Hi, the molecular biology labs we sell to keep asking for a dry bath that cools as well as heats: a bench box with a block that keeps closed 1.5 mL microtubes at a set temperature, with no water and no ice. It should take at least 30 tubes (10.8 mm under the rim, 13 mm across the rim, up to 40.6 mm long with the cap shut). In a 25 °C room it has to hold anything from -5 to 95 °C, get from 20 to 0 °C within 15 minutes and from 25 to 95 °C within 20, and run through a few steps of temperature and time by itself. People want to see the tubes with the lid shut, and the lid should stay open on its own. Other tube sizes will follow, so the user must be able to swap the block without opening the case or unplugging anything.

Bench space is tight: at most 250 mm wide, 330 deep and 220 high with the lid shut, and 5.5 kg so that one person can move it. It will live with drips and condensation and get wiped with 70% ethanol. Somebody will push tubes in with the heel of a hand, so allow 100 N down on the block. It runs on 100 to 240 V through an ordinary C13 cord, with its own switch and fuse, and must pass IEC 61010-1, which means staying safe when any one thing in it fails.

We'd make about 3,000 a year and sell it as a mid-priced instrument. We're an instrument maker with a modest plastics and metal shop. We have no press for embossing thin film, and assembly is by hand with ordinary tools.

# The design

**How much heat has to move**

Thirty tubes with 13 mm rims need a pitch a little over 13 mm. A grid of 7 x 5 at 14.5 mm gives 35 wells in a block of 104 x 80 x 33 mm. In aluminium, with its flange, that is about 0.59 kg, and the plate under it adds 0.41 kg. One kilogram at 900 J/kgK, plus 35 full tubes (220 J/K), makes 1.12 kJ/K.

- Cooling by 20 K in 15 minutes takes 1,120 x 20 / 900 = 25 W, plus leaks.
- Heating by 70 K in 20 minutes takes 1,120 x 70 / 1,200 = 65 W, plus losses.

**One device for hot and cold**

A compressor would cool well, but it needs refrigerant work and a separate heater. Peltier modules do both when the current is reversed. Two 12 V modules, 40 mm square, run in series from 24 V at up to 5 A. That is 120 W, within a 150 W supply.

A switched supply weighs 480 g. A toroidal transformer of that rating weighs about 1.7 kg and would take the unit from 4.6 to 5.8 kg, over the limit.

**Keeping the cold side away from the hot side**

If the plate lay straight on the modules, only 4 mm of foam would separate it from the heat sink. Over the 7,200 mm² outside the modules, sponge of about 0.06 W/mK would leak 5 W at a difference of 50 K. A 12 mm pedestal on each module widens the gap to 16 mm and cuts the leak to about 1.4 W.

Four stainless M4 screws pull the plate towards the sink. Each bears on three nested disc springs that give 570 N. After the foam's share of 330 N, (4 x 570 - 330) / 3,200 mm² = 0.6 MPa is left on the modules. A plain screw would stretch only about 0.01 mm at this load, so settling grease could slacken it. The discs are pressed in by 0.15 mm.

**Air, and where the supply goes**

The sink lies under the modules with its fins down, and a 92 mm fan blows up into it. Air enters through the base and leaves at both ends of the sink, through ribbed ducts and vents in the side walls. Twenty fins, 34 high and 168 long, give 0.23 m². At about 23 W/m²K that makes 0.19 K/W. At full current, 120 W of input and 25 W of pumped heat warm it 28 K above the room.

The 30 mm supply could lie under the fan, but it would leave a 6 mm gap. Round a 92 mm frame that is 2,200 mm² of inlet, against 5,000 mm² in the fan itself. Matching that would make the box 8 mm taller, while the room under the sloping panel in front is free anyway. The supply therefore goes there, in a case 297 mm deep.

**What carries the hand on the block**

Hanging the hot stack from the plastic deck would load the deck where it is warmest. A folded chassis of 1.5 mm galvanised steel carries sink, fan, supply and mains inlet instead, and stands on six pads in the base. With 100 N at the back edge of the block and the stack's own 25 N, the back wall bears 80 N. The rear sink screws are 28 mm in front of it, so the bridge sees about 2,270 N mm there. Over a section modulus of 59 mm³ that is 38 MPa. The chassis is also the common earth.

The deck touches the stack only through a soft sponge collar. Its opening clears the plate by 4 mm at the ends and 8 mm at front and back. I estimate that this keeps the ABS under 70 °C, which has to be measured with the block at 95 °C.

**Water has to go somewhere**

The seat stands 2 mm above the recess's floor, and every hole in the plate is blind. Condensate and spills run through the gap round the plate into a drip tray. Its gutter falls to a hose that ends under the base. Foam gaskets above and below the tray keep moist air off the modules. At the front, one film covers panel and keys, and a clear pane closes its window over the display. A hood turns spills past the mains inlet.

**Swapping the block**

Two 10 mm pins, set off the middle, let the block on one way only. Two captive M4 screws hold it. The thermistor sits in the plate, 2 mm under the seat, so no plug leaves with the block.

One lid hinged to the case could serve every block, but longer tubes would need a taller lid, and the cover round the tubes has to change with the hole pattern anyway. I hinge the lid to that cover, the shroud, and everything lifts out together. The price is a shroud and lid for each spare block.

The shroud touches metal at 95 °C, so it is polycarbonate. It grows 0.20 mm more than the block between the middle and a screw (42e-6 x 70 x 67.3). Its holes leave 0.4 mm round shoulder screws.

**When something fails**

Two bimetal switches in series cut the modules' supply whatever the software does. One opens at 120 °C on the plate, the other at 80 °C on the sink, in case the fan stops. Housing and base are flame-retardant ABS.

**Making 3,000 a year**

- Housing, base, shroud, lid and drip tray are injection moulded, with draft and walls of mostly 2 to 3 mm. Slides form the vents and hinge holes. The ten screw holes behind the panel slant away from the mould's pull, so they are drilled in a jig.
- Block and plate are milled from 6061 and anodised. Both need flat faces, and new blocks then need no new tool, though the shroud for a new hole pattern needs a mould insert.
- The sink is a length of its own 6063 extrusion, faced flat for the modules.
- The chassis is laser-cut and takes four bends.
- The front film is 0.254 mm polycarbonate, warm-formed over a plate and routed, since we can't emboss a thinner one.
- Gaskets, collar and display pane are cut with steel-rule dies.
- The control board, 144 x 90 mm of FR4, is etched and soldered, and carries display and key switches.

Modules, fan, supply, C14 inlet with switch and fuse, display, key switches, sensor, cut-outs, pins, hose, feet and fasteners are bought.

**Order of assembly**

1. Build the stack upside down on the plate: tray with its foams, sensor and cut-out, modules, sink, sprung screws.
2. Screw stack, fan, supply and inlet to the chassis, wire them, and screw the chassis into the base.
3. Screw board and display into the housing and stick the film on.
4. Lay the housing beside the base, plug in the harnesses on their 260 mm loops, lower it, and drive four screws from below.
5. Screw the shroud to the block, fit the block, then pin and clip the lid.

The fan's screws stay reachable through holes in the base.

**Check against the brief**

- At least 30 tubes: met, 35, if the caps' hinges and lips are turned diagonally to the rows. A 40.6 mm tube clears the shut lid by 1.9 mm.
- -5 °C in a 25 °C room: to be tested. The estimate is -10 °C.
- 95 °C: to be tested.
- Times: to be tested. I estimate 12 minutes from 20 to 0 °C, and 14 from 25 to 100 °C.
- Steps of temperature and time: keys and display are there; the software is to be tested.
- Visible tubes, lid that stays open: met. The lid is clear and leans at 105°, past its balance near 78°.
- Block swap: met, with two screws from above and no plug.
- Size: met, 220 x 297 x 200 mm without the cord's plug, against 250 x 330 x 220.
- Mass: met by the parts' weights, 4.6 kg of the 5.5 allowed.
- 100 N on the block: to be tested. The chassis's bridge sees 38 MPa, and even soft sheet steel yields only near 140, but I have not worked out every piece in the path: the base's pads and floor, and the modules under a push off the middle, are still to be done.
- Drips and ethanol: to be tested.
- Mains and cord: the bought inlet takes the C13 cord and has switch and fuse. The supply must be ordered for 100 to 240 V, to be tested.
- IEC 61010-1: to be tested.
- Hand assembly, no embossing: met, except that the metal shop presses the clinch nuts and earth stud into the chassis.
- Mid-range price: not costed.

Weak spots I accept, except for the drain:

- In a 30 °C room the block reaches only about -6 °C.
- The sensor runs ahead of the block during a ramp, and the software must wait for it.
- The lid isn't airtight, so moisture gets in when cold.
- Screw-cap tubes 45 mm long don't fit under the shut lid, which leaves 42.5 mm.
- The drain empties onto the bench. This stays open: it needs a catch dish, which isn't in the model yet, and I have to ask you whether your labs would empty one.
- Bleach attacks the aluminium.
- Cooling a block from 95 °C loads the sink with far more than 25 W of pumped heat, so the software must limit the current there.

design.py (build123d, millimetres) builds the pieces and their assembly, and ends with product, the parts list, where each made piece names the folder of its shop programs. Its other words: bodies: what moves as one, the first standing still; joins: how the copies of a body hold; joints: a tree, each at 0 in the pose drawn; after: joints that move first; holds_by: the pair that keeps a setting, or hand, or load; loose: taken away before the rest moves; flexible: thin and springy; stops: copies that meet at the end of a range; followers: pushed along until they touch; springs: their two ends; order: each copy with the way it comes from, and how far; show: about six seconds of the product at work; comes_out: pulls right out; along: threaded on before the wire is fixed; tube: a soft hose that may be pinched shut; pushed: stays until it is moved on; yearly: how many are made in a year; spec: the ratings, loads, sizes and flows of such a product; harnesses: wires and cables with their ends, holds and runs, cut to length. Part 1 of 2:

FILE: design.py
"""Cooling dry bath with an exchangeable block for 35 tubes of 1.5 mL."""
import math
from functools import cache

from build123d import *


UP = (Align.CENTER, Align.CENTER, Align.MIN)
DOWN = (Align.CENTER, Align.CENTER, Align.MAX)
CUT = Mode.SUBTRACT


def four(x, y):
    return [(-x, -y), (x, -y), (-x, y), (x, y)]


def tan(degrees):
    return math.tan(math.radians(degrees))


# Housing; the middle of the block is x = y = 0
WALL = 3
HALF, BACK, SEAM = 110, 104, 36
SIDE_LEAN, BACK_LEAN = 1.7, 10
NOSE, NOSE_STEP = (-192.5, -191, -186.5, -176, -162.5, -148.5, -134, -120), 20  # the front's middle, from the seam upward
BOW, CORNER_W, CORNER_D, BACK_R = 2, 32, 18.5, 11
DECK_Z, DECK_R, DECK_FALL, EDGE_R = 164, 810, 4, 1.5
RECESS_HALF, RECESS_FRONT, RECESS_BOW, RECESS_BACK, RECESS_R, RECESS_Z = 80.5, -81, 9, 59, 7, 150
VENT_COUNT, VENT_PITCH, VENT_W, VENT_L, VENT_Y, VENT_ROWS = 14, 7, 3.2, 26, 3.5, (95, 125)  # the right wall has the same
STEP_HALF, STEP_H, SEAM_GAP = 68, 3, 0.4
LIP_H, REBATE = 6, 1.5
PILLARS = [(-92, 72, 125), (92, 72, 125), (-91, -158, 78), (91, -158, 78)]  # x, y, height of the joint
BOSS_D, BOSS_PILOT, PILLAR_D, PILLAR_BORE, PILLAR_DRAFT, CUP_H = 8.4, 3.4, 14, 9.4, 0.6, 2

# Panel: x across, y up the slope, z outward, from the middle of the display
SLOPE = 53
PANEL = Plane((0, -133, 142.5), (1, 0, 0), (0, -math.sin(math.radians(SLOPE)), math.cos(math.radians(SLOPE))))
FILM_HALF, FILM_TOP, FILM_CROWN, FILM_FOOT, FILM_BELLY, FILM_R = 85, 22, 4, -78.5, 9, 5
FILM_T = 0.254  # 10 mil film, warm-formed and routed where a thinner one would be embossed and die-cut
FILM_PLAY, FLARE, BROW = 0.3, 24, 0.8
WINDOW_W, WINDOW_H, WINDOW_R, PANE_T = 83, 18, 1.1, 1
KEY_PITCH, KEY_ROWS, SIDE_KEY_X = 32.5, (-39, -63), 63.5
ARROW_KEYS = [(k * KEY_PITCH, y) for y in KEY_ROWS for k in (-1, 0, 1)]
KEYS = [(-SIDE_KEY_X, 0), (SIDE_KEY_X, 0), *ARROW_KEYS]  # program, start, then up and down for segment, temperature, time
ARROW_D, START_D, PROGRAM_SIZE, EMBOSS = 12, 15, (16, 12, 5.5), 0.6
KEY_HOLE = (20, 20, 7)  # the film is free of glue over this width, and gives to a finger or to a switch that stands high
SWITCH_H, SWITCH_LEGS, KEY_PLAY, KEY_TRAVEL = 13, (6.5, 4.5), 0.3, 0.25
LCD_W, LCD_H, BEZEL_W, BEZEL_H, BEZEL_T, LCD_PCB, HEADER_H, PCB = 116, 37, 89, 27, 7.6, 1.5, 2.5, 1.6
LCD_POSTS, BOARD_POSTS = four(54, 14.5), [(side * x, y) for x, y in ((16, -51), (62, -51), (67, 15)) for side in (-1, 1)]
LCD_PINS = [(-54 + (k % 2 - 0.5) * 2.54, (k // 2 - 3.5) * 2.54) for k in range(16)]
POST_W, POST_PILOT, POST_DEPTH, DRIVER_HOLE = 6, 2.3, 7, 7
BOARD_Z = EMBOSS - KEY_PLAY - SWITCH_H
LCD_Z = BOARD_Z + HEADER_H + LCD_PCB
POSTS = [(x, y, LCD_Z) for x, y in LCD_POSTS] + [(x, y, BOARD_Z) for x, y in BOARD_POSTS]
BOARD_HALF, BOARD_TOP, BOARD_FOOT, BOARD_R = 72, 20, -70, 3

# Base
BASE_Z, BASE_HALF, BASE_FRONT, BASE_BACK = 8, 104, -184, 92
TRAY_PADS, HEEL_PADS = [(x, y) for y in (-138, -82) for x in (-88, 88)], [(-48, 75), (48, 75)]  # the chassis is screwed down on these
PADS = TRAY_PADS + HEEL_PADS
FEET, FOOT_D = [(side * x, y) for x, y in ((72, -150), (88, -62), (68, 75)) for side in (-1, 1)], 20
GRILLE_W, GRILLE_L, GRILLE_PITCH, GRILLE_COUNT = 4, 30, 7, (21, 4)

# Block, shroud and lid
COLUMNS, ROWS, PITCH = 7, 5, 14.5
WELL_D, WELL_DEPTH, CONE_H, TIP_R, LEAD_IN = 11, 30, 18, 3, 0.5  # tube 1.5 hole
BLOCK_W, BLOCK_D, BLOCK_H, FLANGE_W, FLANGE_H = 104, 80, 33, 128, 9
BLOCK_Z = RECESS_Z + 2  # the seat stands above the recess's floor
BLOCK_TOP = BLOCK_Z + BLOCK_H
SCREW_X = 60.3
BLOCK_SCREWS, SHROUD_SCREWS = [(-SCREW_X, 0), (SCREW_X, 0)], four(SCREW_X, 30)
CAPTIVE_L, CAPTIVE_THREAD, CAPTIVE_ROOM = 14, 6, 6.5  # undone, a block screw's thread lies in the flange, under a tapped neck
DOWELS = [(side * 2.5 * PITCH, PITCH / 2) for side in (-1, 1)]  # between the wells and off the middle, so that the block fits one way only
DOWEL_D, DOWEL_H, DOWEL_CONE, DOWEL_HOLE, DOWEL_DEPTH, DOWEL_LEAD = 10, 7, 5, 10.2, 7.5, 1
DOWEL_PIN = DOWEL_D - 0.03  # set in retaining compound, which also seals its hole
SKIN, SHROUD_Z, RIM_Z, LID_TOP = 2, 153, 180.5, 199.5
LID_HALF, LID_DEEP, LID_BOW, LID_R = 67, 56, 6, 3
TABLE_W, TABLE_D, TABLE_HOLE = 111, 89, 11.5
TABLE_GAP, SHROUD_HOLE = 0.4, 4.8  # the shroud lies on the flange alone, and grows freely round its shoulder screws
MOAT_Z = BLOCK_Z + FLANGE_H + SKIN
TAB_W, TAB_OUT, TAB_H = 30, 5, 5.5
HINGE_X, LUG_W, LUG_R, STRAP_T = 38.5, 11, 3, 0.8
HINGE_OFF, EAR_W, EAR_REACH, HINGE_WALL, LID_SWING = 3.5, 4, 12, 3.5, 105  # thick back walls bear a push on the open lid
PIN_D, PIN_L, PIN_BORE, CLIP_AT = 2, 20, 2.2, 20.3  # the pins lie free in ears and lugs, between head and clip
HINGE_Y = LID_DEEP + HINGE_OFF
EARS = [side * HINGE_X + end * (PIN_L - EAR_W) / 2 for side in (-1, 1) for end in (-1, 1)]
TUBE_D, TUBE_L, TUBE_RIM = 10.8, 39, 13  # tube 1.5, the standard microtube
TUBES = [(i * PITCH, j * PITCH) for j in (-2, 0, 2) for i in (-3, -1, 1, 3)]

SPREADER_W, SPREADER_D, SPREADER_T, PEDESTAL_H = 130, 80, 11, 12  # a pedestal on each module keeps the plate away from the sink
SPREADER_Z = BLOCK_Z - SPREADER_T
INSERT_D, INSERT_L, M4_DEPTH, LUG_THREAD = 4.9, 6, 7.6, 5.2  # wire thread inserts M4, DIN 8140
CUTOUT_AT, SENSOR_AT, SINK_CUTOUT_X = (0, 15), (0, -8), -78
SENSOR_D, SENSOR_L, CUTOUT_LEADS, SENSOR_LEADS = 3, 9, 5.6, 1.2  # the sensor is potted 2 under the seat, away from the modules
MODULE, MODULE_T, MODULE_X, LEAD_PITCH = 40, 4, 31, 34  # the modules are greased on both faces
MODULES = [(-MODULE_X, 0), (MODULE_X, 0)]
SINK_TOP = SPREADER_Z - PEDESTAL_H - MODULE_T
LEAD_Z, LEAD_END = SINK_TOP + 1, -60  # all leads leave under the lower gasket, bedded in silicone sealant
CLAMPS, CLAMP_SEAT, FIN_BORE = four(MODULE_X, 30), 5.5, 12
GASKET_T, GASKET_SET, GASKET_SIZE = 10, 7, (125, 75, 2)  # closed-cell silicone sponge; squeezed at 60 kPa, it takes 330 N of the clamp
WINDOWS, CLAMP_HOLE = [(-MODULE_X, MODULE + 0.5), (0, 10), (MODULE_X, MODULE + 0.5)], 5  # x and width, in gaskets and drip tray
DRIP_WALL, DRIP_TOP, GUTTER_SIZE = 2, 141, (156, 106, 8)
GUTTER = Plane(Pos(0, 0, SINK_TOP + 3) * Rot(-0.5, 1, 0))  # its underside, which falls to the drain
DRAIN_AT, DRAIN_D, SPIGOT_Z, HOSE_BORE, HOSE_D, HOSE_END = (71, 45), 5.6, 111, 8, 10, 5
OPENING = (SPREADER_W + 8, SPREADER_D + 16, 6)  # in the recess's floor; its edge stays under 70 C, and drips into the gutter
COLLAR_T, COLLAR_SIZE = 8, (168, 118, 3)  # soft EPDM sponge, squeezed by a quarter on the tray's cool rim
SINK_L, SINK_HALF, SINK_BASE, SINK_LEG, SINK_FOOT_HALF, SINK_FOOT_T = COLLAR_SIZE[0], 55, 8, 3, 63, 5
FIN_COUNT, FIN_PITCH, FIN_ROOT, FIN_TIP, FIN_H = 20, 5, 1.8, 1.4, 34  # 0.19 K/W at 50 m3/h: the block reaches -10 to -11 C in a room of 25 C
SINK_SCREWS = four(70, 59)

SHEET, BEND_R, TRAY_Z, BRIDGE_Z = 1.5, 1.5, 16, 80
TRAY_FRONT, BRIDGE_FRONT, BRIDGE_BACK, HEEL_END, CHASSIS_HALF, TRAY_EAR = -162, -67.5, 88, 66, 82, (194, 20)
WINGS = (209, 2 * SINK_HALF + 2)  # the bridge reaches the side walls under the vents, as the floor of the exhaust ducts
TIE_X, TIE_Z, TIE_SLOT = 76, 64, (3, 8)
TIES = {"24 V": -56, "Cut-outs": -32, "Sensor": -8, "Modules": 16}
TIE_SLOTS = [-TIE_X, TIE_X] + [x + side * 4 for x in TIES.values() for side in (-1, 1)]
FAN, FAN_T, FAN_BORE, FAN_HUB, FAN_PITCH = 92, 25, 88.2, 37, 82.5
FAN_SCREWS = four(FAN_PITCH / 2, FAN_PITCH / 2)
FAN_Z = BRIDGE_Z - SHEET
GRILLE_AT, SPRUE_D = (0, -FAN_PITCH / 2), 6
SUPPLY_L, SUPPLY_W, SUPPLY_H, SUPPLY_Y, SUPPLY_SCREWS = 159, 97, 30, -119, four(58.5, 38.5)
TERMINAL_X, TERMINAL_H, TERMINALS = -71, 17, [41 - 9.5 * k for k in range(7)]  # L, N, earth, minus, minus, plus, plus
INLET_X, INLET_Z, INLET_CUT, INLET_SCREW, PORT_W = -57, 48, (27.5, 47.5), 20, 54
PORT_TOP = INLET_Z + 29
EARTH_X, EARTH_Z = -18, 45
CLINCH_M3, CLINCH_M4 = 4.2, 5.4


def plan(z, half, front, back, inset=0.0):
    """A level section of housing or base: a bowed front whose round corners meet the sides in a crease."""
    half, back, crease = half - inset, back - inset, front + CORNER_D + inset * 0.5
    knee = half - CORNER_W + inset * 0.7
    with BuildSketch(Plane.XY.offset(z)) as section:
        with BuildLine():
            bow = ThreePointArc((-knee, front + inset + BOW), (0, front + inset), (knee, front + inset + BOW))
            mirror(TangentArc(bow @ 1, (half, crease), tangent=bow % 1), Plane.YZ)
            FilletPolyline((half, crease), (half, back), (-half, back), (-half, crease), radius=BACK_R - inset)
        make_face()
    return section.sketch.face()


def seam_plan(z, inset):
    return plan(z, HALF, NOSE[0], BACK - max(z - SEAM, 0) * tan(BACK_LEAN), inset)


def base_plan(z, inset):
    share = (z - BASE_Z) / (SEAM - SEAM_GAP - BASE_Z)
    return plan(z, *(a + (b - a) * share for a, b in ((BASE_HALF, HALF), (BASE_FRONT, NOSE[0]), (BASE_BACK, BACK))), inset)


def bowed(z, half, front, back, bow, radius):
    """A rounded rectangle whose front bulges."""
    with BuildSketch(Plane.XY.offset(z)) as section:
        with BuildLine():
            ThreePointArc((-half, front), (0, front - bow), (half, front))
            Polyline((half, front), (half, back), (-half, back), (-half, front))
        make_face()
        fillet(section.vertices(), radius)
    return section.sketch.face()


def film_plan(z, grow, top=FILM_TOP):
    """The overlay's outline, arched above and below."""
    half, foot = FILM_HALF + grow, FILM_FOOT - grow
    with BuildSketch(Plane.XY.offset(z)) as section:
        with BuildLine():
            ThreePointArc((-half, foot), (0, foot - FILM_BELLY), (half, foot))
            ThreePointArc((-half, top), (0, top + FILM_CROWN), (half, top))
            Line((half, foot), (half, top))
            Line((-half, foot), (-half, top))
        make_face()
        fillet(section.vertices().sort_by(Axis.Y)[:2], FILM_R + grow)
    return section.sketch.face()


def lofted(*sections):
    with BuildPart() as body:
        loft(sections, ruled=len(sections) == 2)
    return body.part


def taper(x, y, z0, z1, d, draft):
    """An upright cone that is d across at z1 and widens downward by the draft."""
    return Pos(x, y, z0) * Solid.make_cone(d / 2 + (z1 - z0) * tan(draft), d / 2, z1 - z0)


def slab(size, z0, z1, draft=0.0, at=(0, 0)):
    """An upright box of (width, depth) or (width, depth, corner radius) at z0, which narrows toward z1 by the draft."""
    with BuildPart() as body:
        with BuildSketch(Plane((*at, z0))):
            (RectangleRounded if len(size) == 3 else Rectangle)(*size)
        extrude(amount=z1 - z0, taper=draft)
    return body.part


@cache
def housing_form(inset):
    """The housing as a solid, so far inside its skin: crowned deck, sunk panel and the block's recess."""
    sections = []
    for k, front in enumerate(NOSE):
        rise, run = k * NOSE_STEP, (NOSE[k] - NOSE[max(k - 1, 0)]) / NOSE_STEP
        sections.append(plan(SEAM + rise, HALF - rise * tan(SIDE_LEAN), front + inset * (math.hypot(1, run) - 1), BACK - rise * tan(BACK_LEAN), inset))
    floor = -inset
    with BuildPart() as panel:
        add(lofted(*(film_plan(floor + z, FILM_PLAY + inset * 0.65 + z * tan(FLARE), top=70) for z in (0, 20))))
        with BuildSketch(Plane.XY.offset(floor)):  # the brow above the overlay; its edge stands upright, with draft
            with Locations((0, FILM_TOP - 5)):
                Rectangle(2 * HALF, 80, align=(Align.CENTER, Align.MIN))
            add(film_plan(0, 5, top=FILM_TOP + FILM_PLAY + inset / 3), mode=CUT)
        extrude(amount=BROW / math.cos(math.radians(SLOPE + 2)), dir=(0, tan(SLOPE + 2), 1), mode=CUT)
    with BuildPart() as form:
        add(lofted(*sections))
        with BuildSketch(Plane((0, 0, DECK_Z), (1, 0, 0), (0, -1, tan(DECK_FALL)))):
            with Locations((0, -DECK_R)):
                Circle(DECK_R - inset)
        extrude(amount=250, both=True, mode=Mode.INTERSECT)
        if not inset:
            fillet(form.faces().sort_by(Axis.Z)[-1].edges(), EDGE_R)
        add(PANEL * panel.part, mode=CUT)
        add(lofted(*(bowed(RECESS_Z - inset + z, RECESS_HALF + g, RECESS_FRONT - g, RECESS_BACK + g, RECESS_BOW, RECESS_R + g) for z, g in ((0, inset), (30, inset + 1.2)))), mode=CUT)
    return form.part


def seam_step(gap):
    """The raised length of the front seam."""
    with BuildPart() as step:
        with BuildSketch(Plane.XZ.offset(-NOSE[0] - 8)) as side:
            with Locations((0, SEAM - SEAM_GAP)):
                Trapezoid(2 * (STEP_HALF + gap + 1), STEP_H + gap, 55, align=(Align.CENTER, Align.MIN))
            fillet(side.vertices().group_by(Axis.Y)[-1], 2)
        extrude(amount=12)
    return step.part


def port():
    # The opening in the back of housing and base that leaves the inlet free, and drains at the floor
    with BuildPart() as opening:
        with BuildSketch(Plane.XZ.offset(-BRIDGE_BACK - 1)) as side:
            low, high, half = BASE_Z + WALL, PORT_TOP, PORT_W / 2
            Polygon(*[(INLET_X + s * (half - abs(z - SEAM) * tan(3)), z) for s, z in ((1, low), (1, SEAM), (1, high), (-1, high), (-1, SEAM), (-1, low))], align=None)
        extrude(amount=-20)
    return opening.part


def cheeks(root, tip):
    # Ribs beside the port shut the gap between the back wall and the chassis
    with BuildPart() as ribs:
        with BuildSketch(Plane.XY.offset(tip)):
            with Locations(*[(INLET_X + side * (PORT_W / 2 + 1), BRIDGE_BACK + 1.2) for side in (-1, 1)]):
                Rectangle(1.2, 20, align=(Align.CENTER, Align.MIN))
        extrude(amount=root - tip, taper=-0.5)
    return ribs.part


def hood():
    # A roof over the port, whose raised edge turns spills to both sides
    roof, mouth = PORT_TOP + WALL, BACK - 1
    with BuildPart() as cover:
        with BuildSketch(Plane.YZ.offset(INLET_X)):
            Polygon((BRIDGE_BACK, SEAM + 1), (mouth, SEAM + 1), (mouth - 1, roof + 4), (mouth - 2.8, roof + 4), (mouth - 3, roof), (BRIDGE_BACK, roof), align=None)
        extrude(amount=PORT_W, both=True)
        with BuildSketch(Plane.XZ):
            with Locations((INLET_X, SEAM)):
                Trapezoid(PORT_W + 2 * WALL, 60, 87, align=(Align.CENTER, Align.MIN))
        extrude(amount=-BACK, mode=Mode.INTERSECT)
    return cover.part


def vents(side):
    with BuildPart() as slots:
        with BuildSketch(Plane.YZ.offset(side * (HALF - 4))):
            with Locations(*[(VENT_Y, z) for z in VENT_ROWS]):
                with GridLocations(VENT_PITCH, 0, VENT_COUNT, 1):
                    SlotOverall(VENT_L, VENT_W, rotation=90)
        extrude(amount=3, both=True)
    return slots.part


def panel_holes():
    """The display's window and a hole behind each key; the overlay seals them all."""
    sizes = [((BEZEL_W + 0.8, BEZEL_H + 0.8, 0.5), (0, 0))] + [(KEY_HOLE, at) for at in KEYS]
    return [PANEL * slab(size, 0.1, -WALL - 0.1, at=at) for size, at in sizes]


def panel_post(x, y, z):
    """A boss for display or board, whose back runs upright into the wall."""
    heel = PANEL.from_local_coords((x, y + POST_W / 2, z))
    with BuildPart() as post:
        add(slab((POST_W, 20), heel.Z - POST_W, heel.Z + 24, -0.5, (x, heel.Y - 10)))
        split(bisect_by=PANEL.offset(z))
        split(bisect_by=Plane(heel - PANEL.y_dir * POST_W, z_dir=PANEL.y_dir))
    return post.part


@cache
def make_housing(drilled=True):
    with BuildPart() as room:
        add(housing_form(WALL))
        add(cheeks(SEAM + 80, SEAM + LIP_H), mode=CUT)
        for x, y, z in PILLARS:  # screw bosses, each tied to the side wall
            with BuildPart(mode=CUT):
                add(taper(x, y, z, z + 40, BOSS_D + 0.8, -0.6))
                with BuildSketch(Plane.YZ.offset(x)):
                    Polygon((y - 0.6, z + 3), (y + 0.6, z + 3), (y + 1, z + 40), (y - 1, z + 40), align=None)
                extrude(amount=math.copysign(HALF - abs(x), x))
                add(taper(x, y, z, z + 40, BOSS_PILOT - 0.7, 0.5), mode=CUT)
        for x, y in four(1, SINK_HALF - SINK_LEG / 2):  # ribs duct the air from both ends of the sink to the vents
            add(slab((24, 1.2), BRIDGE_Z + 1, DECK_Z + 4, -0.5, (x * (SINK_L / 2 + 13.8), y)), mode=CUT)
            add(slab((12, 1.8), RECESS_Z - 2, DECK_Z + 4, -0.5, (x * SINK_L / 2, y)), mode=CUT)
        add([panel_post(*at) for at in POSTS], mode=CUT)
    with BuildPart() as housing:
        add([housing_form(0), hood()])
        add(room.part, mode=CUT)
        add(lofted(seam_plan(SEAM, REBATE), seam_plan(SEAM + LIP_H, REBATE + 0.4)), mode=CUT)
        # the spreader comes through the recess's floor, whose edge has a drip lip
        add(slab((OPENING[0] + 3.6, OPENING[1] + 3.6, OPENING[2] + 1.8), RECESS_Z - 1, RECESS_Z - WALL - 2, 1))
        add(slab(OPENING, RECESS_Z - WALL - 2, RECESS_Z + 1, -1), mode=CUT)
        add([*panel_holes(), vents(-1), vents(1), seam_step(SEAM_GAP), port()], mode=CUT)
        if drilled:
            with Locations(*[AT_PANEL * Pos(at) for at in POSTS]):
                Cylinder(POST_PILOT / 2, POST_DEPTH, align=UP, mode=CUT)
    return housing.part


@cache
def make_base():
    top, floor, inside = SEAM - SEAM_GAP, BASE_Z + WALL, WALL + 0.3
    with BuildPart() as step:
        add(lofted(seam_plan(top, 0), seam_plan(SEAM + LIP_H, 0.4)))
        add(seam_step(0), mode=Mode.INTERSECT)
    with BuildPart() as base:
        add(lofted(base_plan(BASE_Z, 0), base_plan(top, 0)))
        fillet(base.faces().sort_by(Axis.Z)[0].edges(), 2)
        add([lofted(seam_plan(top, REBATE + 0.2), seam_plan(SEAM + LIP_H - 0.5, REBATE + 0.6)), step.part])
        mouth = [plan(z, HALF, NOSE[0], BACK - 1, inset) for z, inset in ((top, inside), (SEAM + LIP_H, inside - 0.1))]
        gussets = [slab((20, 1.4), top - 1, floor - 1, -0.5, (x + math.copysign(10, x), y)) for x, y, _ in PILLARS]
        add([lofted(base_plan(floor, inside), mouth[0]) + lofted(*mouth) - cheeks(floor - 1, SEAM + LIP_H) - gussets, port()], mode=CUT)
        # hollow pillars with cups that find the housing's bosses, pads for the chassis, and a dam under the inlet
        add([taper(x, y, floor, z + CUP_H, PILLAR_D, PILLAR_DRAFT) for x, y, z in PILLARS])
        add([taper(x, y, floor, TRAY_Z, 10, 1) for x, y in PADS])
        add(slab((PORT_W + 2, 2), INLET_Z - 27, floor - 1, -0.5, (INLET_X, BRIDGE_BACK + 1.7)))
        add([taper(x, y, BASE_Z, z - WALL, PILLAR_BORE, PILLAR_DRAFT) for x, y, z in PILLARS], mode=CUT)
        add([taper(x, y, z, z + CUP_H, BOSS_D + 2.4, -25) for x, y, z in PILLARS], mode=CUT)
        add([taper(x, y, z - WALL, z, 4.5, 1) for x, y, z in PILLARS] + [taper(x, y, BASE_Z, TRAY_Z, 4.5, 1) for x, y in PADS], mode=CUT)
        with BuildSketch(Plane.XY.offset(BASE_Z)):  # the air intake, holes for the fan's screwdriver, and the drain
            with Locations(GRILLE_AT):
                with GridLocations(GRILLE_PITCH, FAN_PITCH / 2, *GRILLE_COUNT):
                    SlotOverall(GRILLE_L, GRILLE_W, rotation=90)
            with Locations(*FAN_SCREWS):
                Circle(DRIVER_HOLE / 2)
            with Locations(DRAIN_AT):
                Circle(HOSE_D / 2 + 0.5)
        extrude(amount=WALL, mode=CUT)
        with BuildSketch(Plane.XY.offset(BASE_Z)):  # a rim round each foot, and the sprue's stub
            with Locations(GRILLE_AT):
                Circle(SPRUE_D / 2)
            with Locations(*FEET):
                Circle(FOOT_D / 2 + 1.6)
                Circle(FOOT_D / 2 + 0.2, mode=CUT)
        extrude(amount=-1)
    return base.part


def pillows(z):
    """The keys, as embossed in the overlay."""
    with BuildPart() as keys:
        for rise, grow in ((0, EMBOSS), (EMBOSS, 0)):
            with BuildSketch(Plane((*KEYS[0], z + rise))):
                RectangleRounded(PROGRAM_SIZE[0] + 2 * grow, PROGRAM_SIZE[1] + 2 * grow, PROGRAM_SIZE[2] + grow)
        loft(ruled=True)
        for places, d in (([KEYS[1]], START_D), (ARROW_KEYS, ARROW_D)):
            with Locations(*[(x, y, z) for x, y in places]):
                Cone(d / 2 + EMBOSS, d / 2, EMBOSS, align=UP)
    return keys.part


def make_overlay():
    with BuildPart() as overlay:
        extrude(film_plan(0, 0), FILM_T, dir=(0, 0, 1))
        add(pillows(FILM_T))
        add(pillows(0), mode=CUT)
        with BuildSketch():
            RectangleRounded(WINDOW_W, WINDOW_H, WINDOW_R)
        extrude(amount=FILM_T, mode=CUT)
    return overlay.part


def make_pane():
    with BuildPart() as pane:
        with BuildSketch():
            RectangleRounded(BEZEL_W, BEZEL_H, 1)
        extrude(amount=PANE_T)
    return pane.part


def lid_plan(z, inset, behind=0.0):
    return bowed(z, LID_HALF - inset, inset - LID_DEEP, LID_DEEP - inset - behind, LID_BOW, max(LID_R - inset, 0.8))


def hinge_bore(side, length=PIN_L):
    return Solid.make_cylinder(PIN_BORE / 2, length, Plane((side * (HINGE_X - PIN_L / 2), HINGE_Y, RIM_Z), z_dir=(side, 0, 0)))


@cache
def make_shroud():
    top = BLOCK_TOP + SKIN
    stop = (HINGE_OFF + 0.1) / math.sin(math.radians(LID_SWING)) - EAR_REACH * tan(LID_SWING - 90)
    with BuildPart() as ears:  # the open lid leans on their tips
        with BuildSketch(Plane.YZ):
            with Locations((HINGE_Y, RIM_Z)):
                Circle(LUG_R)
                Polygon((-HINGE_OFF - 1, -0.3), (-HINGE_OFF - 1, -20), (EAR_REACH + 0.1, stop - 2), (EAR_REACH, stop), (0, LUG_R - 0.1), (0, -0.3), align=None)
        extrude(amount=LID_HALF, both=True)
        with BuildSketch(Plane.XY.offset(RIM_Z)):
            with Locations(*[(x, HINGE_Y + 4) for x in EARS]):
                Trapezoid(EAR_W, 18, 89.4)
        extrude(amount=21, both=True, mode=Mode.INTERSECT)
    with BuildPart() as table:
        with BuildSketch(Plane.XY.offset(top)):
            RectangleRounded(TABLE_W, TABLE_D, 3)
        extrude(amount=MOAT_Z - top, taper=-0.8)
        fillet(table.faces().sort_by(Axis.Z)[-1].edges(), 1.5)
    with BuildPart() as shroud:
        add(lofted(lid_plan(SHROUD_Z, -0.4), lid_plan(RIM_Z, 0)))
        add([lofted(lid_plan(MOAT_Z, SKIN, HINGE_WALL - SKIN), lid_plan(RIM_Z, SKIN - 0.25, HINGE_WALL - SKIN)), lofted(lid_plan(SHROUD_Z, SKIN - 0.3), lid_plan(MOAT_Z - SKIN, SKIN - 0.2))], mode=CUT)
        add([table.part, ears.part])
        with BuildSketch(Plane.XZ):  # a rib across the moat, behind the lid's tab
            with Locations((0, MOAT_Z)):
                Trapezoid(1.6, RIM_Z - MOAT_Z, 89.4, align=(Align.CENTER, Align.MIN))
        extrude(amount=LID_DEEP + LID_BOW - 1)
        with BuildSketch(Plane.XY.offset(BLOCK_TOP + TABLE_GAP)):
            RectangleRounded(TABLE_W - 2 * SKIN, TABLE_D - 2 * SKIN, 1)
        extrude(amount=MOAT_Z - SKIN - BLOCK_TOP - TABLE_GAP, taper=-0.8, mode=CUT)
        with Locations((0, 0, top)):
            with GridLocations(PITCH, PITCH, COLUMNS, ROWS):
                CounterSinkHole(TABLE_HOLE / 2, TABLE_HOLE / 2 + LEAD_IN, SKIN, 90)
        with BuildSketch(Plane.XY.offset(MOAT_Z)):
            with Locations(*SHROUD_SCREWS):
                Circle(SHROUD_HOLE / 2)
            with Locations(*BLOCK_SCREWS):
                Circle(3.8)
        extrude(amount=-SKIN, mode=CUT)
        add([hinge_bore(side) for side in (-1, 1)], mode=CUT)
    return shroud.part


@cache
def make_lid():
    front = -LID_DEEP - LID_BOW
    with BuildPart() as lugs:  # each runs up the back wall as a strap
        with BuildSketch(Plane.YZ):
            with Locations((HINGE_Y, RIM_Z)):
                Circle(LUG_R)
                wall, strap, high = -HINGE_OFF - 1.5, STRAP_T - HINGE_OFF, LID_TOP - RIM_Z - 1.5
                Polygon((wall, 0), (0, 0), (0, LUG_R), (strap, LUG_R + 0.3), (strap - 0.3, high), (wall, high), align=None)
        extrude(amount=LID_HALF, both=True)
        with BuildSketch(Plane.XY.offset(RIM_Z)):
            with Locations((-HINGE_X, HINGE_Y), (HINGE_X, HINGE_Y)):
                Rectangle(LUG_W, 14)
        extrude(amount=20, both=True, taper=1, mode=Mode.INTERSECT)
    with BuildPart() as tab:
        with BuildSketch(Plane.XY.offset(RIM_Z)):
            with Locations((0, front)):
                RectangleRounded(TAB_W, 2 * TAB_OUT, 2.5)
        extrude(amount=TAB_H, taper=2)
        fillet(tab.faces().sort_by(Axis.Z)[-1].edges(), 1.2)
        with BuildSketch(Plane.XY.offset(RIM_Z)):
            with Locations((0, front - 1.5)):
                RectangleRounded(TAB_W - 2 * SKIN, 3, 1)
        extrude(amount=TAB_H - SKIN, taper=2, mode=CUT)
    with BuildPart() as lid:
        add(lofted(lid_plan(RIM_Z, 0), lid_plan(LID_TOP, 0.3)))
        fillet(lid.faces().sort_by(Axis.Z)[-1].edges(), 1.2)
        add([lugs.part, tab.part])
        add(lofted(lid_plan(RIM_Z, SKIN, HINGE_WALL - SKIN), lid_plan(LID_TOP - SKIN, SKIN + 0.25, HINGE_WALL - SKIN)), mode=CUT)
        add([hinge_bore(side) for side in (-1, 1)], mode=CUT)
    return lid.part


def cone_angle(r, tip):
    """Half the angle of the cone that runs from radius r down onto a round tip."""
    return math.atan2(r, CONE_H - tip) - math.asin(tip / math.hypot(r, CONE_H - tip))


def conical(r, tip, length):
    """The shape of a microtube or its well, standing on its tip."""
    angle = cone_angle(r, tip)
    touch = (tip * math.cos(angle), tip - tip * math.sin(angle))
    with BuildPart() as body:
        with BuildSketch(Plane.XZ):
            with BuildLine():
                TangentArc((0, 0), touch, tangent=(1, 0))
                Polyline(touch, (r, CONE_H), (r, length), (0, length), (0, 0))
            make_face()
        revolve(axis=Axis.Z)
    return body.part


@cache
def make_block():
    well = conical(WELL_D / 2, TIP_R, WELL_DEPTH)
    with BuildPart() as block:
        Box(FLANGE_W, BLOCK_D, FLANGE_H, align=UP)
        Box(BLOCK_W, BLOCK_D, BLOCK_H, align=UP)
        with Locations((0, 0, BLOCK_H - WELL_DEPTH)):
            with GridLocations(PITCH, PITCH, COLUMNS, ROWS):
                add(well, mode=CUT)
        chamfer([edge for wire in block.faces().sort_by(Axis.Z)[-1].inner_wires() for edge in wire.edges()], LEAD_IN)
        with Locations(*BLOCK_SCREWS):
            Hole(4 / 2)
            Cylinder(4.5 / 2, CAPTIVE_ROOM, align=UP, mode=CUT)
        with Locations(*SHROUD_SCREWS):
            Hole(3 / 2)
        with Locations(*[Pos(x, y) * FLIP for x, y in DOWELS]):
            CounterSinkHole(DOWEL_HOLE / 2, DOWEL_HOLE / 2 + DOWEL_LEAD, DOWEL_DEPTH, 90)
    return block.part


def make_spreader():
    """All its holes are blind, so that nothing passes from the seat into the stack."""
    with BuildPart() as spreader:
        add(slab((SPREADER_W, SPREADER_D, 3), 0, SPREADER_T))
        with Locations(*MODULES):
            Box(MODULE, MODULE, PEDESTAL_H, align=DOWN)
        with Locations(*[(x, y, SPREADER_T) for x, y in BLOCK_SCREWS]):
            CounterBoreHole(4.2 / 2, INSERT_D / 2, M4_DEPTH, M4_DEPTH + 1.1)
        with Locations(*[(x, y, SPREADER_T) for x, y in DOWELS]):
            CounterBoreHole((DOWEL_D - 0.2) / 2, DOWEL_D / 2, DOWEL_H, DOWEL_H + 1)
        with Locations(*[Pos(x, y) * FLIP for x, y in CLAMPS]):
            CounterBoreHole(3.3 / 2, 4 / 2, M4_DEPTH, M4_DEPTH + 1.1)
        with Locations(Pos(*CUTOUT_AT) * FLIP):
            CounterBoreHole(2.5 / 2, 3 / 2, LUG_THREAD, LUG_THREAD + 0.8)
        with Locations(SENSOR_AT):
            Cylinder((SENSOR_D + 0.1) / 2, SENSOR_L, align=UP, mode=CUT)
    return spreader.part


def sink_section(stock=0.0):
    """The extruded section as (y, z), from the feet upward; stock is left on the seat."""
    top, root = SINK_TOP - BRIDGE_Z + stock, SINK_TOP - BRIDGE_Z - SINK_BASE
    half = []
    for k in range(FIN_COUNT // 2):
        y = (k + 0.5) * FIN_PITCH
        half += [(y - FIN_ROOT / 2, root), (y - FIN_TIP / 2, root - FIN_H), (y + FIN_TIP / 2, root - FIN_H), (y + FIN_ROOT / 2, root)]
    half += [(SINK_HALF - SINK_LEG, root), (SINK_HALF - SINK_LEG, 0), (SINK_FOOT_HALF, 0), (SINK_FOOT_HALF, SINK_FOOT_T), (SINK_HALF, SINK_FOOT_T), (SINK_HALF, top)]
    return half + [(-y, z) for y, z in reversed(half)]


def make_heat_sink():
    with BuildPart() as sink:
        with BuildSketch(Plane.YZ):
            Polygon(*sink_section(), align=None)
        extrude(amount=SINK_L / 2, both=True)
        with Locations(*CLAMPS):
            Hole(4.5 / 2)
            Cylinder(FIN_BORE / 2, SINK_TOP - BRIDGE_Z - CLAMP_SEAT, align=UP, mode=CUT)
        with Locations(DRAIN_AT):
            Hole(FIN_BORE / 2)
        with Locations(Pos(0, 0, -BRIDGE_Z) * AT_SINK_CUTOUT * FLIP):
            CounterBoreHole(2.5 / 2, 3 / 2, LUG_THREAD, LUG_THREAD + 1)
        with Locations(*SINK_SCREWS):
            Hole(3 / 2, SINK_FOOT_T)
    return sink.part


def windows(z0, z1):
    """What the modules and pedestals, the sensors and the clamp screws pass through."""
    with BuildPart() as holes:
        with BuildSketch(Plane.XY.offset(z0)):
            for x, width in WINDOWS:
                with Locations((x, 0)):
                    RectangleRounded(width, MODULE + 0.5, 0.5)
            with Locations(*CLAMPS):
                Circle(CLAMP_HOLE / 2)
        extrude(amount=z1 - z0)
    return holes.part


def gutter():
    """The room in the drip tray: a channel round the plateau under the spreader, and the drain."""
    with BuildPart() as room:
        add(slab(GUTTER_SIZE, DRIP_TOP, SINK_TOP, 1))
        split(bisect_by=GUTTER.offset(DRIP_WALL))
        add(slab((SPREADER_W, SPREADER_D, 4), SINK_TOP + GASKET_SET + DRIP_WALL, SINK_TOP, -1), mode=CUT)
        add(taper(*DRAIN_AT, SPIGOT_Z, SINK_TOP + GASKET_SET, DRAIN_D + 0.4, -0.5))
    return room.part


def make_drip_tray():
    """It stands on the sink on its end walls, and is clamped between the two gaskets."""
    width, depth, radius = GUTTER_SIZE
    with BuildPart() as tray:
        add(slab((width + 2 * DRIP_WALL, depth + 2 * DRIP_WALL, radius + DRIP_WALL), DRIP_TOP, SINK_TOP, 1))
        split(bisect_by=GUTTER)
        add(slab(COLLAR_SIZE, DRIP_TOP, DRIP_TOP - DRIP_WALL))
        add([slab((1.6, 2 * SINK_HALF), DRIP_TOP - 1, SINK_TOP, 0.5, (side * (SINK_L / 2 - 1), 0)) for side in (-1, 1)])
        add(taper(*DRAIN_AT, SPIGOT_Z, SINK_TOP + DRIP_WALL, HOSE_BORE + 0.8, -1))
        add([gutter(), slab((SPREADER_W - 2 * DRIP_WALL, SPREADER_D - 2 * DRIP_WALL, 2), SINK_TOP + GASKET_SET, SINK_TOP, -1)], mode=CUT)
        add(windows(SINK_TOP, DRIP_TOP), mode=CUT)
    return tray.part


def make_gasket():
    with BuildPart() as gasket:
        add(slab(GASKET_SIZE, 0, GASKET_T))
        add(windows(0, GASKET_T), mode=CUT)
    return gasket.part


def make_collar():
    with BuildPart() as collar:
        with BuildSketch():
            RectangleRounded(*COLLAR_SIZE)
            RectangleRounded(*GUTTER_SIZE, mode=CUT)
        extrude(amount=COLLAR_T)
    return collar.part


def make_chassis():
    low, high, front, back = TRAY_Z + SHEET / 2, BRIDGE_Z - SHEET / 2, BRIDGE_FRONT + SHEET / 2, BRIDGE_BACK - SHEET / 2
    with BuildPart() as chassis:
        with BuildSketch(Plane.YZ):
            with BuildLine():
                FilletPolyline((TRAY_FRONT, low), (front, low), (front, high), (back, high), (back, low), (HEEL_END, low), radius=BEND_R + SHEET / 2)
            trace(line_width=SHEET)
        extrude(amount=CHASSIS_HALF, both=True)
        with BuildSketch(Plane.XY.offset(TRAY_Z)):
            with Locations(*[(0, y) for _, y in TRAY_PADS[::2]]):
                RectangleRounded(*TRAY_EAR, 3)
        extrude(amount=SHEET)
        add(slab((*WINGS, 3), FAN_Z, BRIDGE_Z))
        with BuildSketch(Plane.XY.offset(TRAY_Z)):
            with Locations(*PADS):
                Circle(CLINCH_M4 / 2)
            with Locations(*[(x, y + SUPPLY_Y) for x, y in SUPPLY_SCREWS]):
                Circle(3.4 / 2)
        extrude(amount=SHEET, mode=CUT)
        with BuildSketch(Plane.XY.offset(BRIDGE_Z)):
            Circle(FAN_BORE / 2)
            with Locations(*FAN_SCREWS):
                Circle(CLINCH_M4 / 2)
            with Locations(DRAIN_AT):
                Circle(FIN_BORE / 2)
            with Locations(*SINK_SCREWS):
                Circle(3.4 / 2)
        extrude(amount=-SHEET, mode=CUT)
        with BuildSketch(Plane.XZ.offset(-BRIDGE_FRONT)):
            with Locations(*[(x, TIE_Z) for x in TIE_SLOTS]):
                RectangleRounded(*TIE_SLOT, 1)
        extrude(amount=-SHEET, mode=CUT)
        with BuildSketch(Plane.XZ.offset(-BRIDGE_BACK)):
            with Locations((INLET_X, INLET_Z)):
                RectangleRounded(*INLET_CUT, 2)
                with GridLocations(2 * INLET_SCREW, 0, 2, 1):
                    Circle(CLINCH_M3 / 2)
            with Locations((EARTH_X, EARTH_Z)):
                Circle(4 / 2)
        extrude(amount=SHEET, mode=CUT)
    return chassis.part


def make_control_board():
    """Its parts face into the housing, so that its x runs against the panel's; switches and display sit on its underside."""
    with BuildPart() as board:
        with BuildSketch():
            with Locations((0, (BOARD_TOP + BOARD_FOOT) / 2)):
                RectangleRounded(2 * BOARD_HALF, BOARD_TOP - BOARD_FOOT, BOARD_R)
            with Locations(*BOARD_POSTS):
                Circle(3.2 / 2, mode=CUT)
            with Locations(*LCD_POSTS):  # the display's screws go in through these
                Circle(DRIVER_HOLE / 2, mode=CUT)
            with Locations(*[(-x, y) for x, y in LCD_PINS]):
                Circle(1 / 2, mode=CUT)
            with Locations(*KEYS):
                with GridLocations(*SWITCH_LEGS, 2, 2):
                    Circle(1.1 / 2, mode=CUT)
        extrude(amount=PCB)
    return board.part



def make_tube():
    bore = conical(TUBE_D / 2 - 0.9, TIP_R - 1, TUBE_L - 1)
    with BuildPart() as tube:
        add(conical(TUBE_D / 2, TIP_R - 0.1, TUBE_L))
        with Locations((0, 0, TUBE_L)):
            Cylinder(TUBE_RIM / 2, 1.2, align=DOWN)
        with BuildSketch(Plane.XY.offset(TUBE_L)):  # the shut cap and its thumb lip
            Circle(TUBE_RIM / 2 - 0.3)
            with Locations((-4, 0)):
                RectangleRounded(8, 6, 2)
        extrude(amount=1.2)
        with Locations((TUBE_RIM / 2, 0, TUBE_L)):  # the folded hinge
            Box(4.6, 4, 2.4)
        with Locations((0, 0, 1)):
            add(bore, mode=CUT)
    return tube.part


def leads(part, pitch, d, *path):
    """Adds a pair of wires that run through the points (y, z)."""
    with BuildPart() as wired:
        add(part)
        for x in (-pitch / 2, pitch / 2):
            with BuildLine() as way:
                points = [(x, y, z) for y, z in path]
                FilletPolyline(points, radius=2) if len(points) > 2 else Line(points)
            with BuildSketch(Plane(points[0], z_dir=Vector(points[1]) - points[0])):
                Circle(d / 2)
            sweep(path=way.wire())
    return wired.part


def make_module():
    with BuildPart() as module:
        Box(MODULE, MODULE, MODULE_T, align=UP)
    return leads(module.part, LEAD_PITCH, 1.35, (0, LEAD_Z - SINK_TOP), (LEAD_END, LEAD_Z - SINK_TOP))


def make_cutout(*path):
    with BuildPart() as cutout:
        Box(8, 8, LUG_T, align=DOWN)
        with Locations((0, -12, 0)):
            Box(8, 16, 3.6, align=DOWN)
        Hole(3.2 / 2)
    return leads(cutout.part, CUTOUT_LEADS, 1.35, (-12, CUTOUT_TAIL[1]), CUTOUT_TAIL, *path)


def make_sensor():
    return leads(rod(SENSOR_D, SENSOR_L), SENSOR_LEADS, 0.9, (0, 1), (0, LEAD_DROP), (LEAD_END - SENSOR_AT[1], LEAD_DROP))


def make_fan_frame():
    with BuildPart() as frame:
        with BuildSketch(Plane.XY, Plane.XY.offset(FAN_T - 4)):
            RectangleRounded(FAN, FAN, 4)
        extrude(amount=4)
        Cylinder(FAN / 2 - 0.2, FAN_T, align=UP)
        Hole(FAN_BORE / 2)
        Cylinder(FAN_HUB / 2, 3, align=UP)
        Box(FAN - 2, 4, 3, align=UP)
        Box(4, FAN - 2, 3, align=UP)
        with Locations(*FAN_SCREWS):
            Cylinder(4, FAN_T, align=UP)
            Hole(4.3 / 2)
    return frame.part


def make_fan_rotor():
    with BuildPart() as blade:
        with BuildSketch(Plane.YZ.offset(FAN_HUB / 2 - 3)):
            with Locations((0, 14)):
                Rectangle(22, 1.2, rotation=55)
        with BuildSketch(Plane.YZ.offset(FAN_BORE / 2 - 4)):
            with Locations((0, 14)):
                Rectangle(32, 1.2, rotation=32)
        loft()
    with BuildPart() as rotor:
        with Locations((0, 0, 3.4)):
            Cylinder(FAN_HUB / 2, FAN_T - 4, align=UP)
        with PolarLocations(0, 7):
            add(blade.part)
    return rotor.part


def make_supply():
    with BuildPart() as supply:
        Box(SUPPLY_L, SUPPLY_W, 1.5, align=UP)
        with Locations((8.5, 0, 0)):
            Box(SUPPLY_L - 17, SUPPLY_W, SUPPLY_H, align=UP)
        with Locations((TERMINAL_X + 1, TERMINALS[3], 0)):
            Box(15, 68, TERMINAL_H, align=UP)
            with GridLocations(0, 9.5, 1, 8):
                Box(15, 1.5, 25, align=UP)
        with Locations(*[(TERMINAL_X, y, TERMINAL_H) for y in TERMINALS]):
            Cylinder(3.3, 2.5, align=UP)
        with Locations((8.5, 0, SUPPLY_H)):
            with GridLocations(8, 0, 16, 1):
                Box(3, 76, 1, align=DOWN, mode=CUT)
        with Locations(*SUPPLY_SCREWS):
            Cylinder(3 / 2, 3, align=UP, mode=CUT)
    return supply.part


MOUTH_Y, ROCKER_Y, INLET_DEPTH, INLET_TAB = -13.5, 14, 24, 8
INLET_PINS = [(-7, MOUTH_Y - 2), (7, MOUTH_Y - 2), (0, MOUTH_Y + 2)]  # IEC 60320 C14: live, neutral, earth
SWITCH_TABS = [(x, y + ROCKER_Y) for x, y in four(3.5, 5)]  # live in and out, neutral in and out

# The inlet's switch, from the rocker's pivot: in each pole a sprung plunger slides over a see-saw blade and tips it onto its contact
AT_PIVOT, POLES, ROCKER_TILT, BLADE_TILT = Pos(0, ROCKER_Y, 2), (-3.5, 3.5), 9, 10
ROCKER_HEEL, POCKET, CHAMBER_L, TRUNNION_D, TRUNNION_SPAN = (8.2, -3), (19.2, 13), 15, 1.6, 15
BLADE_HALF, BLADE_LEG, BLADE_W, BLADE_T, CRADLE_Z, CRADLE_R, CHAMBER_Z = 3.1, 6, 3.6, 0.5, -14.5, 0.4, -16.5
CONTACT_R, CONTACT_H = 0.9, 0.4
AT_CONTACT = Plane((-BLADE_HALF - BLADE_T - CONTACT_H, 0, BLADE_LEG - 1), z_dir=(-1, 0, 0)).location  # the face of the blade's contact
PLUNGER_R, PLUNGER_L, BARREL_R, BARREL_L, SPRING_SEAT = 1.25, 8, 2.3, 10.5, 0.5
SPRING_D, SPRING_WIRE, SPRING_FREE = 2.4, 0.3, 7.5
NOSE_REACH = (-CRADLE_Z * math.cos(math.radians(BLADE_TILT)) - CRADLE_R - BLADE_T - PLUNGER_R) / math.cos(math.radians(ROCKER_TILT + BLADE_TILT))
SPRING_END = NOSE_REACH + PLUNGER_R - PLUNGER_L


def switch_room():
    """The rocker's pocket, whose floor stops it both ways, and a chamber for each pole."""
    stop = (Rot(0, ROCKER_TILT, 0) * Pos(ROCKER_HEEL[0], 0, ROCKER_HEEL[1])).position.Z
    shut = Pos(0, 0, CRADLE_Z) * Rot(0, -BLADE_TILT, 0) * AT_CONTACT
    with BuildPart() as room:
        add([slab(POCKET, stop, 3), slab((CHAMBER_L, POCKET[1]), CHAMBER_Z, stop)])
        add(slab((CHAMBER_L, 1), CHAMBER_Z, stop - 0.5), mode=CUT)
        Cylinder(TRUNNION_D / 2 + 0.05, TRUNNION_SPAN + 0.4, rotation=(90, 0, 0))
        for y in POLES:  # the horned cradle and the fixed contact are the inner ends of the pole's two tabs
            add(slab((2 * CRADLE_R, BLADE_W), CHAMBER_Z, CRADLE_Z, at=(0, y)), mode=CUT)
            with Locations((0, y, CRADLE_Z)):
                Cylinder(CRADLE_R, BLADE_W, rotation=(90, 0, 0), mode=CUT)
                with GridLocations(0, BLADE_W - 0.5, 1, 2):
                    Box(2 * CRADLE_R, 0.5, 1.2, align=UP, mode=CUT)
            add(slab((2 * CRADLE_R, BLADE_W), CHAMBER_Z, shut.position.Z + 1.5, at=(shut.position.X - CONTACT_H - CRADLE_R, y)), mode=CUT)
            with Locations(Pos(0, y) * shut):
                Cylinder(CONTACT_R, 2 * CONTACT_H, align=UP, mode=CUT)
            with Locations(Pos(0, y, CRADLE_Z) * Rot(0, BLADE_TILT, 0) * Pos(BLADE_HALF, 0, CRADLE_R)):  # the open blade's moulded rest
                Box(2, BLADE_W, 3, align=DOWN, mode=CUT)
    return room.part


def make_inlet():
    with BuildPart() as inlet:
        with BuildSketch():
            RectangleRounded(31, 51.5, 2)
            SlotCenterToCenter(2 * INLET_SCREW, 10)
        extrude(amount=3)
        with BuildSketch():
            RectangleRounded(INLET_CUT[0] - 0.4, INLET_CUT[1] - 0.4, 2.3)
        extrude(amount=-INLET_DEPTH)
        with BuildSketch(Plane.XY.offset(3)):
            with Locations((0, MOUTH_Y)):
                Polygon((-12.3, -8.3), (12.3, -8.3), (12.3, 3.3), (7.3, 8.3), (-7.3, 8.3), (-12.3, 3.3), align=None)
        extrude(amount=-16.5, mode=CUT)
        for (x, y), length in zip(INLET_PINS, (12.5, 12.5, 15.5)):
            with Locations((x, y, -14)):
                Box(2, 4, length, align=UP)
        with Locations(*[(x, y, -INLET_DEPTH) for x, y in INLET_PINS + SWITCH_TABS]):
            Box(0.8, 4.8, INLET_TAB, align=DOWN)
        with Locations(AT_PIVOT):
            Cylinder(2, TRUNNION_SPAN + 2, rotation=(90, 0, 0))
            add(switch_room(), mode=CUT)
        with BuildSketch(Plane.XY.offset(3)):  # the fuse drawer
            Rectangle(24, 8)
            Rectangle(23, 7, mode=CUT)
        extrude(amount=-1.5, mode=CUT)
        with Locations((-INLET_SCREW, 0, 3), (INLET_SCREW, 0, 3)):
            CounterSinkHole(3.4 / 2, 6.72 / 2, 4, 90)
    return inlet.part


def make_rocker():
    with BuildPart() as rocker:
        with BuildSketch(Plane.XZ):
            Polygon((0, ROCKER_HEEL[1]), ROCKER_HEEL, (8.8, 3.2), (0, 1.8), align=None)
            mirror(about=Plane.YZ)
        extrude(amount=6.3, both=True)
        Cylinder(TRUNNION_D / 2, TRUNNION_SPAN, rotation=(90, 0, 0))
        with Locations(*[(0, y, -BARREL_L) for y in POLES]):
            Cylinder(BARREL_R, BARREL_L, align=UP)
            Cylinder(PLUNGER_R + 0.1, BARREL_L - SPRING_SEAT, align=UP, mode=CUT)
    return rocker.part


def make_plunger():
    with BuildPart() as plunger:
        Cylinder(PLUNGER_R, PLUNGER_L - PLUNGER_R, align=DOWN)
        with Locations((0, 0, PLUNGER_R - PLUNGER_L)):
            Sphere(PLUNGER_R)
    return plunger.part

def make_contact_blade():
    """A U of strip round the rocker's barrel, which forces it over if the contact sticks."""
    with BuildPart() as blade:
        with BuildSketch(Plane.XZ):
            with BuildLine():
                x, z = BLADE_HALF + BLADE_T / 2, CRADLE_R + BLADE_T / 2
                FilletPolyline((-x, BLADE_LEG), (-x, z), (x, z), (x, BLADE_LEG), radius=1.5 * BLADE_T)
            trace(line_width=BLADE_T)
        extrude(amount=BLADE_W / 2, both=True)
        with GridLocations(0, BLADE_W, 1, 2):  # notches for the cradle's horns
            Box(1.2, 1.2, BLADE_LEG, mode=CUT)
        with Locations(AT_CONTACT):
            Cylinder(CONTACT_R, CONTACT_H, align=DOWN)
    return blade.part


def make_display_board():
    with BuildPart() as board:
        Box(LCD_W, LCD_H, LCD_PCB, align=DOWN)
        with Locations(*LCD_POSTS):
            Hole(3.2 / 2)
        with Locations(*[(x, y, -LCD_PCB) for x, y in LCD_PINS]):
            Box(2.54, 2.54, HEADER_H, align=DOWN)
            Cylinder(0.4, HEADER_H + 3, align=DOWN)
    return board.part


def make_display_bezel():
    with BuildPart() as bezel:
        Box(BEZEL_W, BEZEL_H, BEZEL_T, align=UP)
        Box(BEZEL_W - 1, BEZEL_H - 1, BEZEL_T - 0.5, align=UP, mode=CUT)
        Box(WINDOW_W, WINDOW_H + 0.6, BEZEL_T, align=UP, mode=CUT)
    return bezel.part


def make_display_screen():
    with BuildPart() as screen:
        Box(BEZEL_W - 1, BEZEL_H - 1, BEZEL_T - 0.5, align=UP)
        with Locations((0, 0, BEZEL_T - 0.5)):
            with GridLocations(3.7, 6, 20, 2):
                Box(3.2, 5.5, 0.2, align=UP)
    return screen.part


def make_switch_body():
    with BuildPart() as body:
        Box(6, 6, 3.5, align=UP)
        with Locations((0, 0, 3.5)):
            Hole(1.85, 1.3)
        with Locations((0, 0, 1.3)):
            with GridLocations(*SWITCH_LEGS, 2, 2):
                Box(0.6, 0.7, 4.8, align=DOWN)
    return body.part


def make_switch_button():
    with BuildPart() as button:
        with Locations((0, 0, SWITCH_H)):
            Cylinder(1.75, SWITCH_H - 2.7, align=DOWN)
    return button.part


def turned(*profile):
    with BuildPart() as part:
        with BuildSketch(Plane.XZ):
            Polygon(*profile, align=None)
        revolve(axis=Axis.Z)
    return part.part


def rod(d, length):
    return turned((0, 0), (d / 2, 0), (d / 2, length), (0, length))


def ring(bore, outside, height):
    return turned((bore / 2, 0), (outside / 2, 0), (outside / 2, height), (bore / 2, height))


def screw(d, length, head_d, head_h, socket=0.0, pointed=False):
    """A pan or button head, or with a socket over 0.7 of its thread a cap head."""
    crown = head_d / 2 - 0.3 if socket > 0.7 * d else head_d * 0.3
    tip = (0.1 * d, 0.8 * d) if pointed else (0.38 * d, 0.12 * d)
    with BuildPart() as part:
        add(turned((0, -length), (tip[0], -length), (d / 2, tip[1] - length), (d / 2, 0), (head_d / 2, 0), (head_d / 2, head_h - (head_d / 2 - crown)), (crown, head_h), (0, head_h)))
        with BuildSketch(Plane.XY.offset(head_h)):
            if socket:
                RegularPolygon(socket / 2, 6, major_radius=False)
            else:
                Rectangle(head_d / 2, d / 5)
                Rectangle(d / 5, head_d / 2)
        extrude(amount=-head_h / 2, mode=CUT)
    return part.part


def nut(d, flats, height):
    with BuildPart() as part:
        with BuildSketch():
            RegularPolygon(flats / 2, 6, major_radius=False)
            Circle(d / 2, mode=CUT)
        extrude(amount=height)
    return part.part


def clinch_nut(d, shank, body, height):
    return turned((d / 2, -0.9), (shank / 2, -0.9), (shank / 2, 0), (body / 2, 0), (body / 2, height), (d / 2, height))


def make_clip():
    with BuildPart() as clip:
        with BuildSketch():
            Circle(2)
            Circle(0.75, mode=CUT)
            Polygon((0, -0.6), (2, -0.7), (2, 0.7), (0, 0.6), align=None, mode=CUT)
        extrude(amount=0.4)
    return clip.part


# Places of the sub-assemblies
FLIP = Rot(0, 180, 0)
AT_PANEL = PANEL.location
AT_INLET = Plane((INLET_X, BRIDGE_BACK, INLET_Z), (-1, 0, 0), (0, 1, 0)).location
AT_SWITCH = AT_INLET * AT_PIVOT
AT_ROCKER = AT_SWITCH * Rot(0, -ROCKER_TILT, 0)
AT_EARTH = Plane((EARTH_X, BRIDGE_BACK, EARTH_Z), (1, 0, 0), (0, -1, 0)).location
AT_FAN = Pos(0, 0, FAN_Z) * FLIP
AT_SINK_CUTOUT = Plane((SINK_CUTOUT_X, -SINK_HALF, SINK_TOP - SINK_BASE / 2), (0, 0, -1), (0, 1, 0)).location
AT_PINS = [Plane((side * (HINGE_X + PIN_L / 2), HINGE_Y, RIM_Z), (0, -1, 0), (-side, 0, 0)).location for side in (-1, 1)]
SUPPLY_Z = TRAY_Z + SHEET
WASHER_T, DISCS, DISC_T, DISC_CONE, DISC_SET = 0.8, 3, 0.4, 0.2, 0.15  # nested, the discs give 570 N a screw and 0.6 MPa on the modules
DISC_Z = SINK_TOP - CLAMP_SEAT - WASHER_T
CLAMP_Z = DISC_Z - DISCS * DISC_T - DISC_CONE + DISC_SET
LUG_T, CUTOUT_TAIL, LEAD_DROP = 0.8, (-26, -1.8), LEAD_Z - SPREADER_Z
LOCK_T, NUT_T = 0.9, 3.2
EARTH_LUGS = (SHEET, SHEET + LUG_T + LOCK_T + NUT_T)  # the inlet's earth lies on the chassis, under a nut of its own

if __name__ == "__main__":
    tube, module, switch_body, switch_button = make_tube(), make_module(), make_switch_body(), make_switch_button()
    gasket, clip = make_gasket(), make_clip()
    plunger, contact_blade = make_plunger(), make_contact_blade()
    plunger_spring = ring(SPRING_D - 2 * SPRING_WIRE, SPRING_D, SPRING_END - SPRING_SEAT)
    foot = turned((0, 0), (0, -BASE_Z), (7, -BASE_Z), (8.6, 1.6 - BASE_Z), (FOOT_D / 2, 0))
    dowel = turned((0, -DOWEL_H), (4.5, -DOWEL_H), (DOWEL_PIN / 2, 0.5 - DOWEL_H), (DOWEL_PIN / 2, DOWEL_H - DOWEL_CONE), (1, DOWEL_H), (0, DOWEL_H))
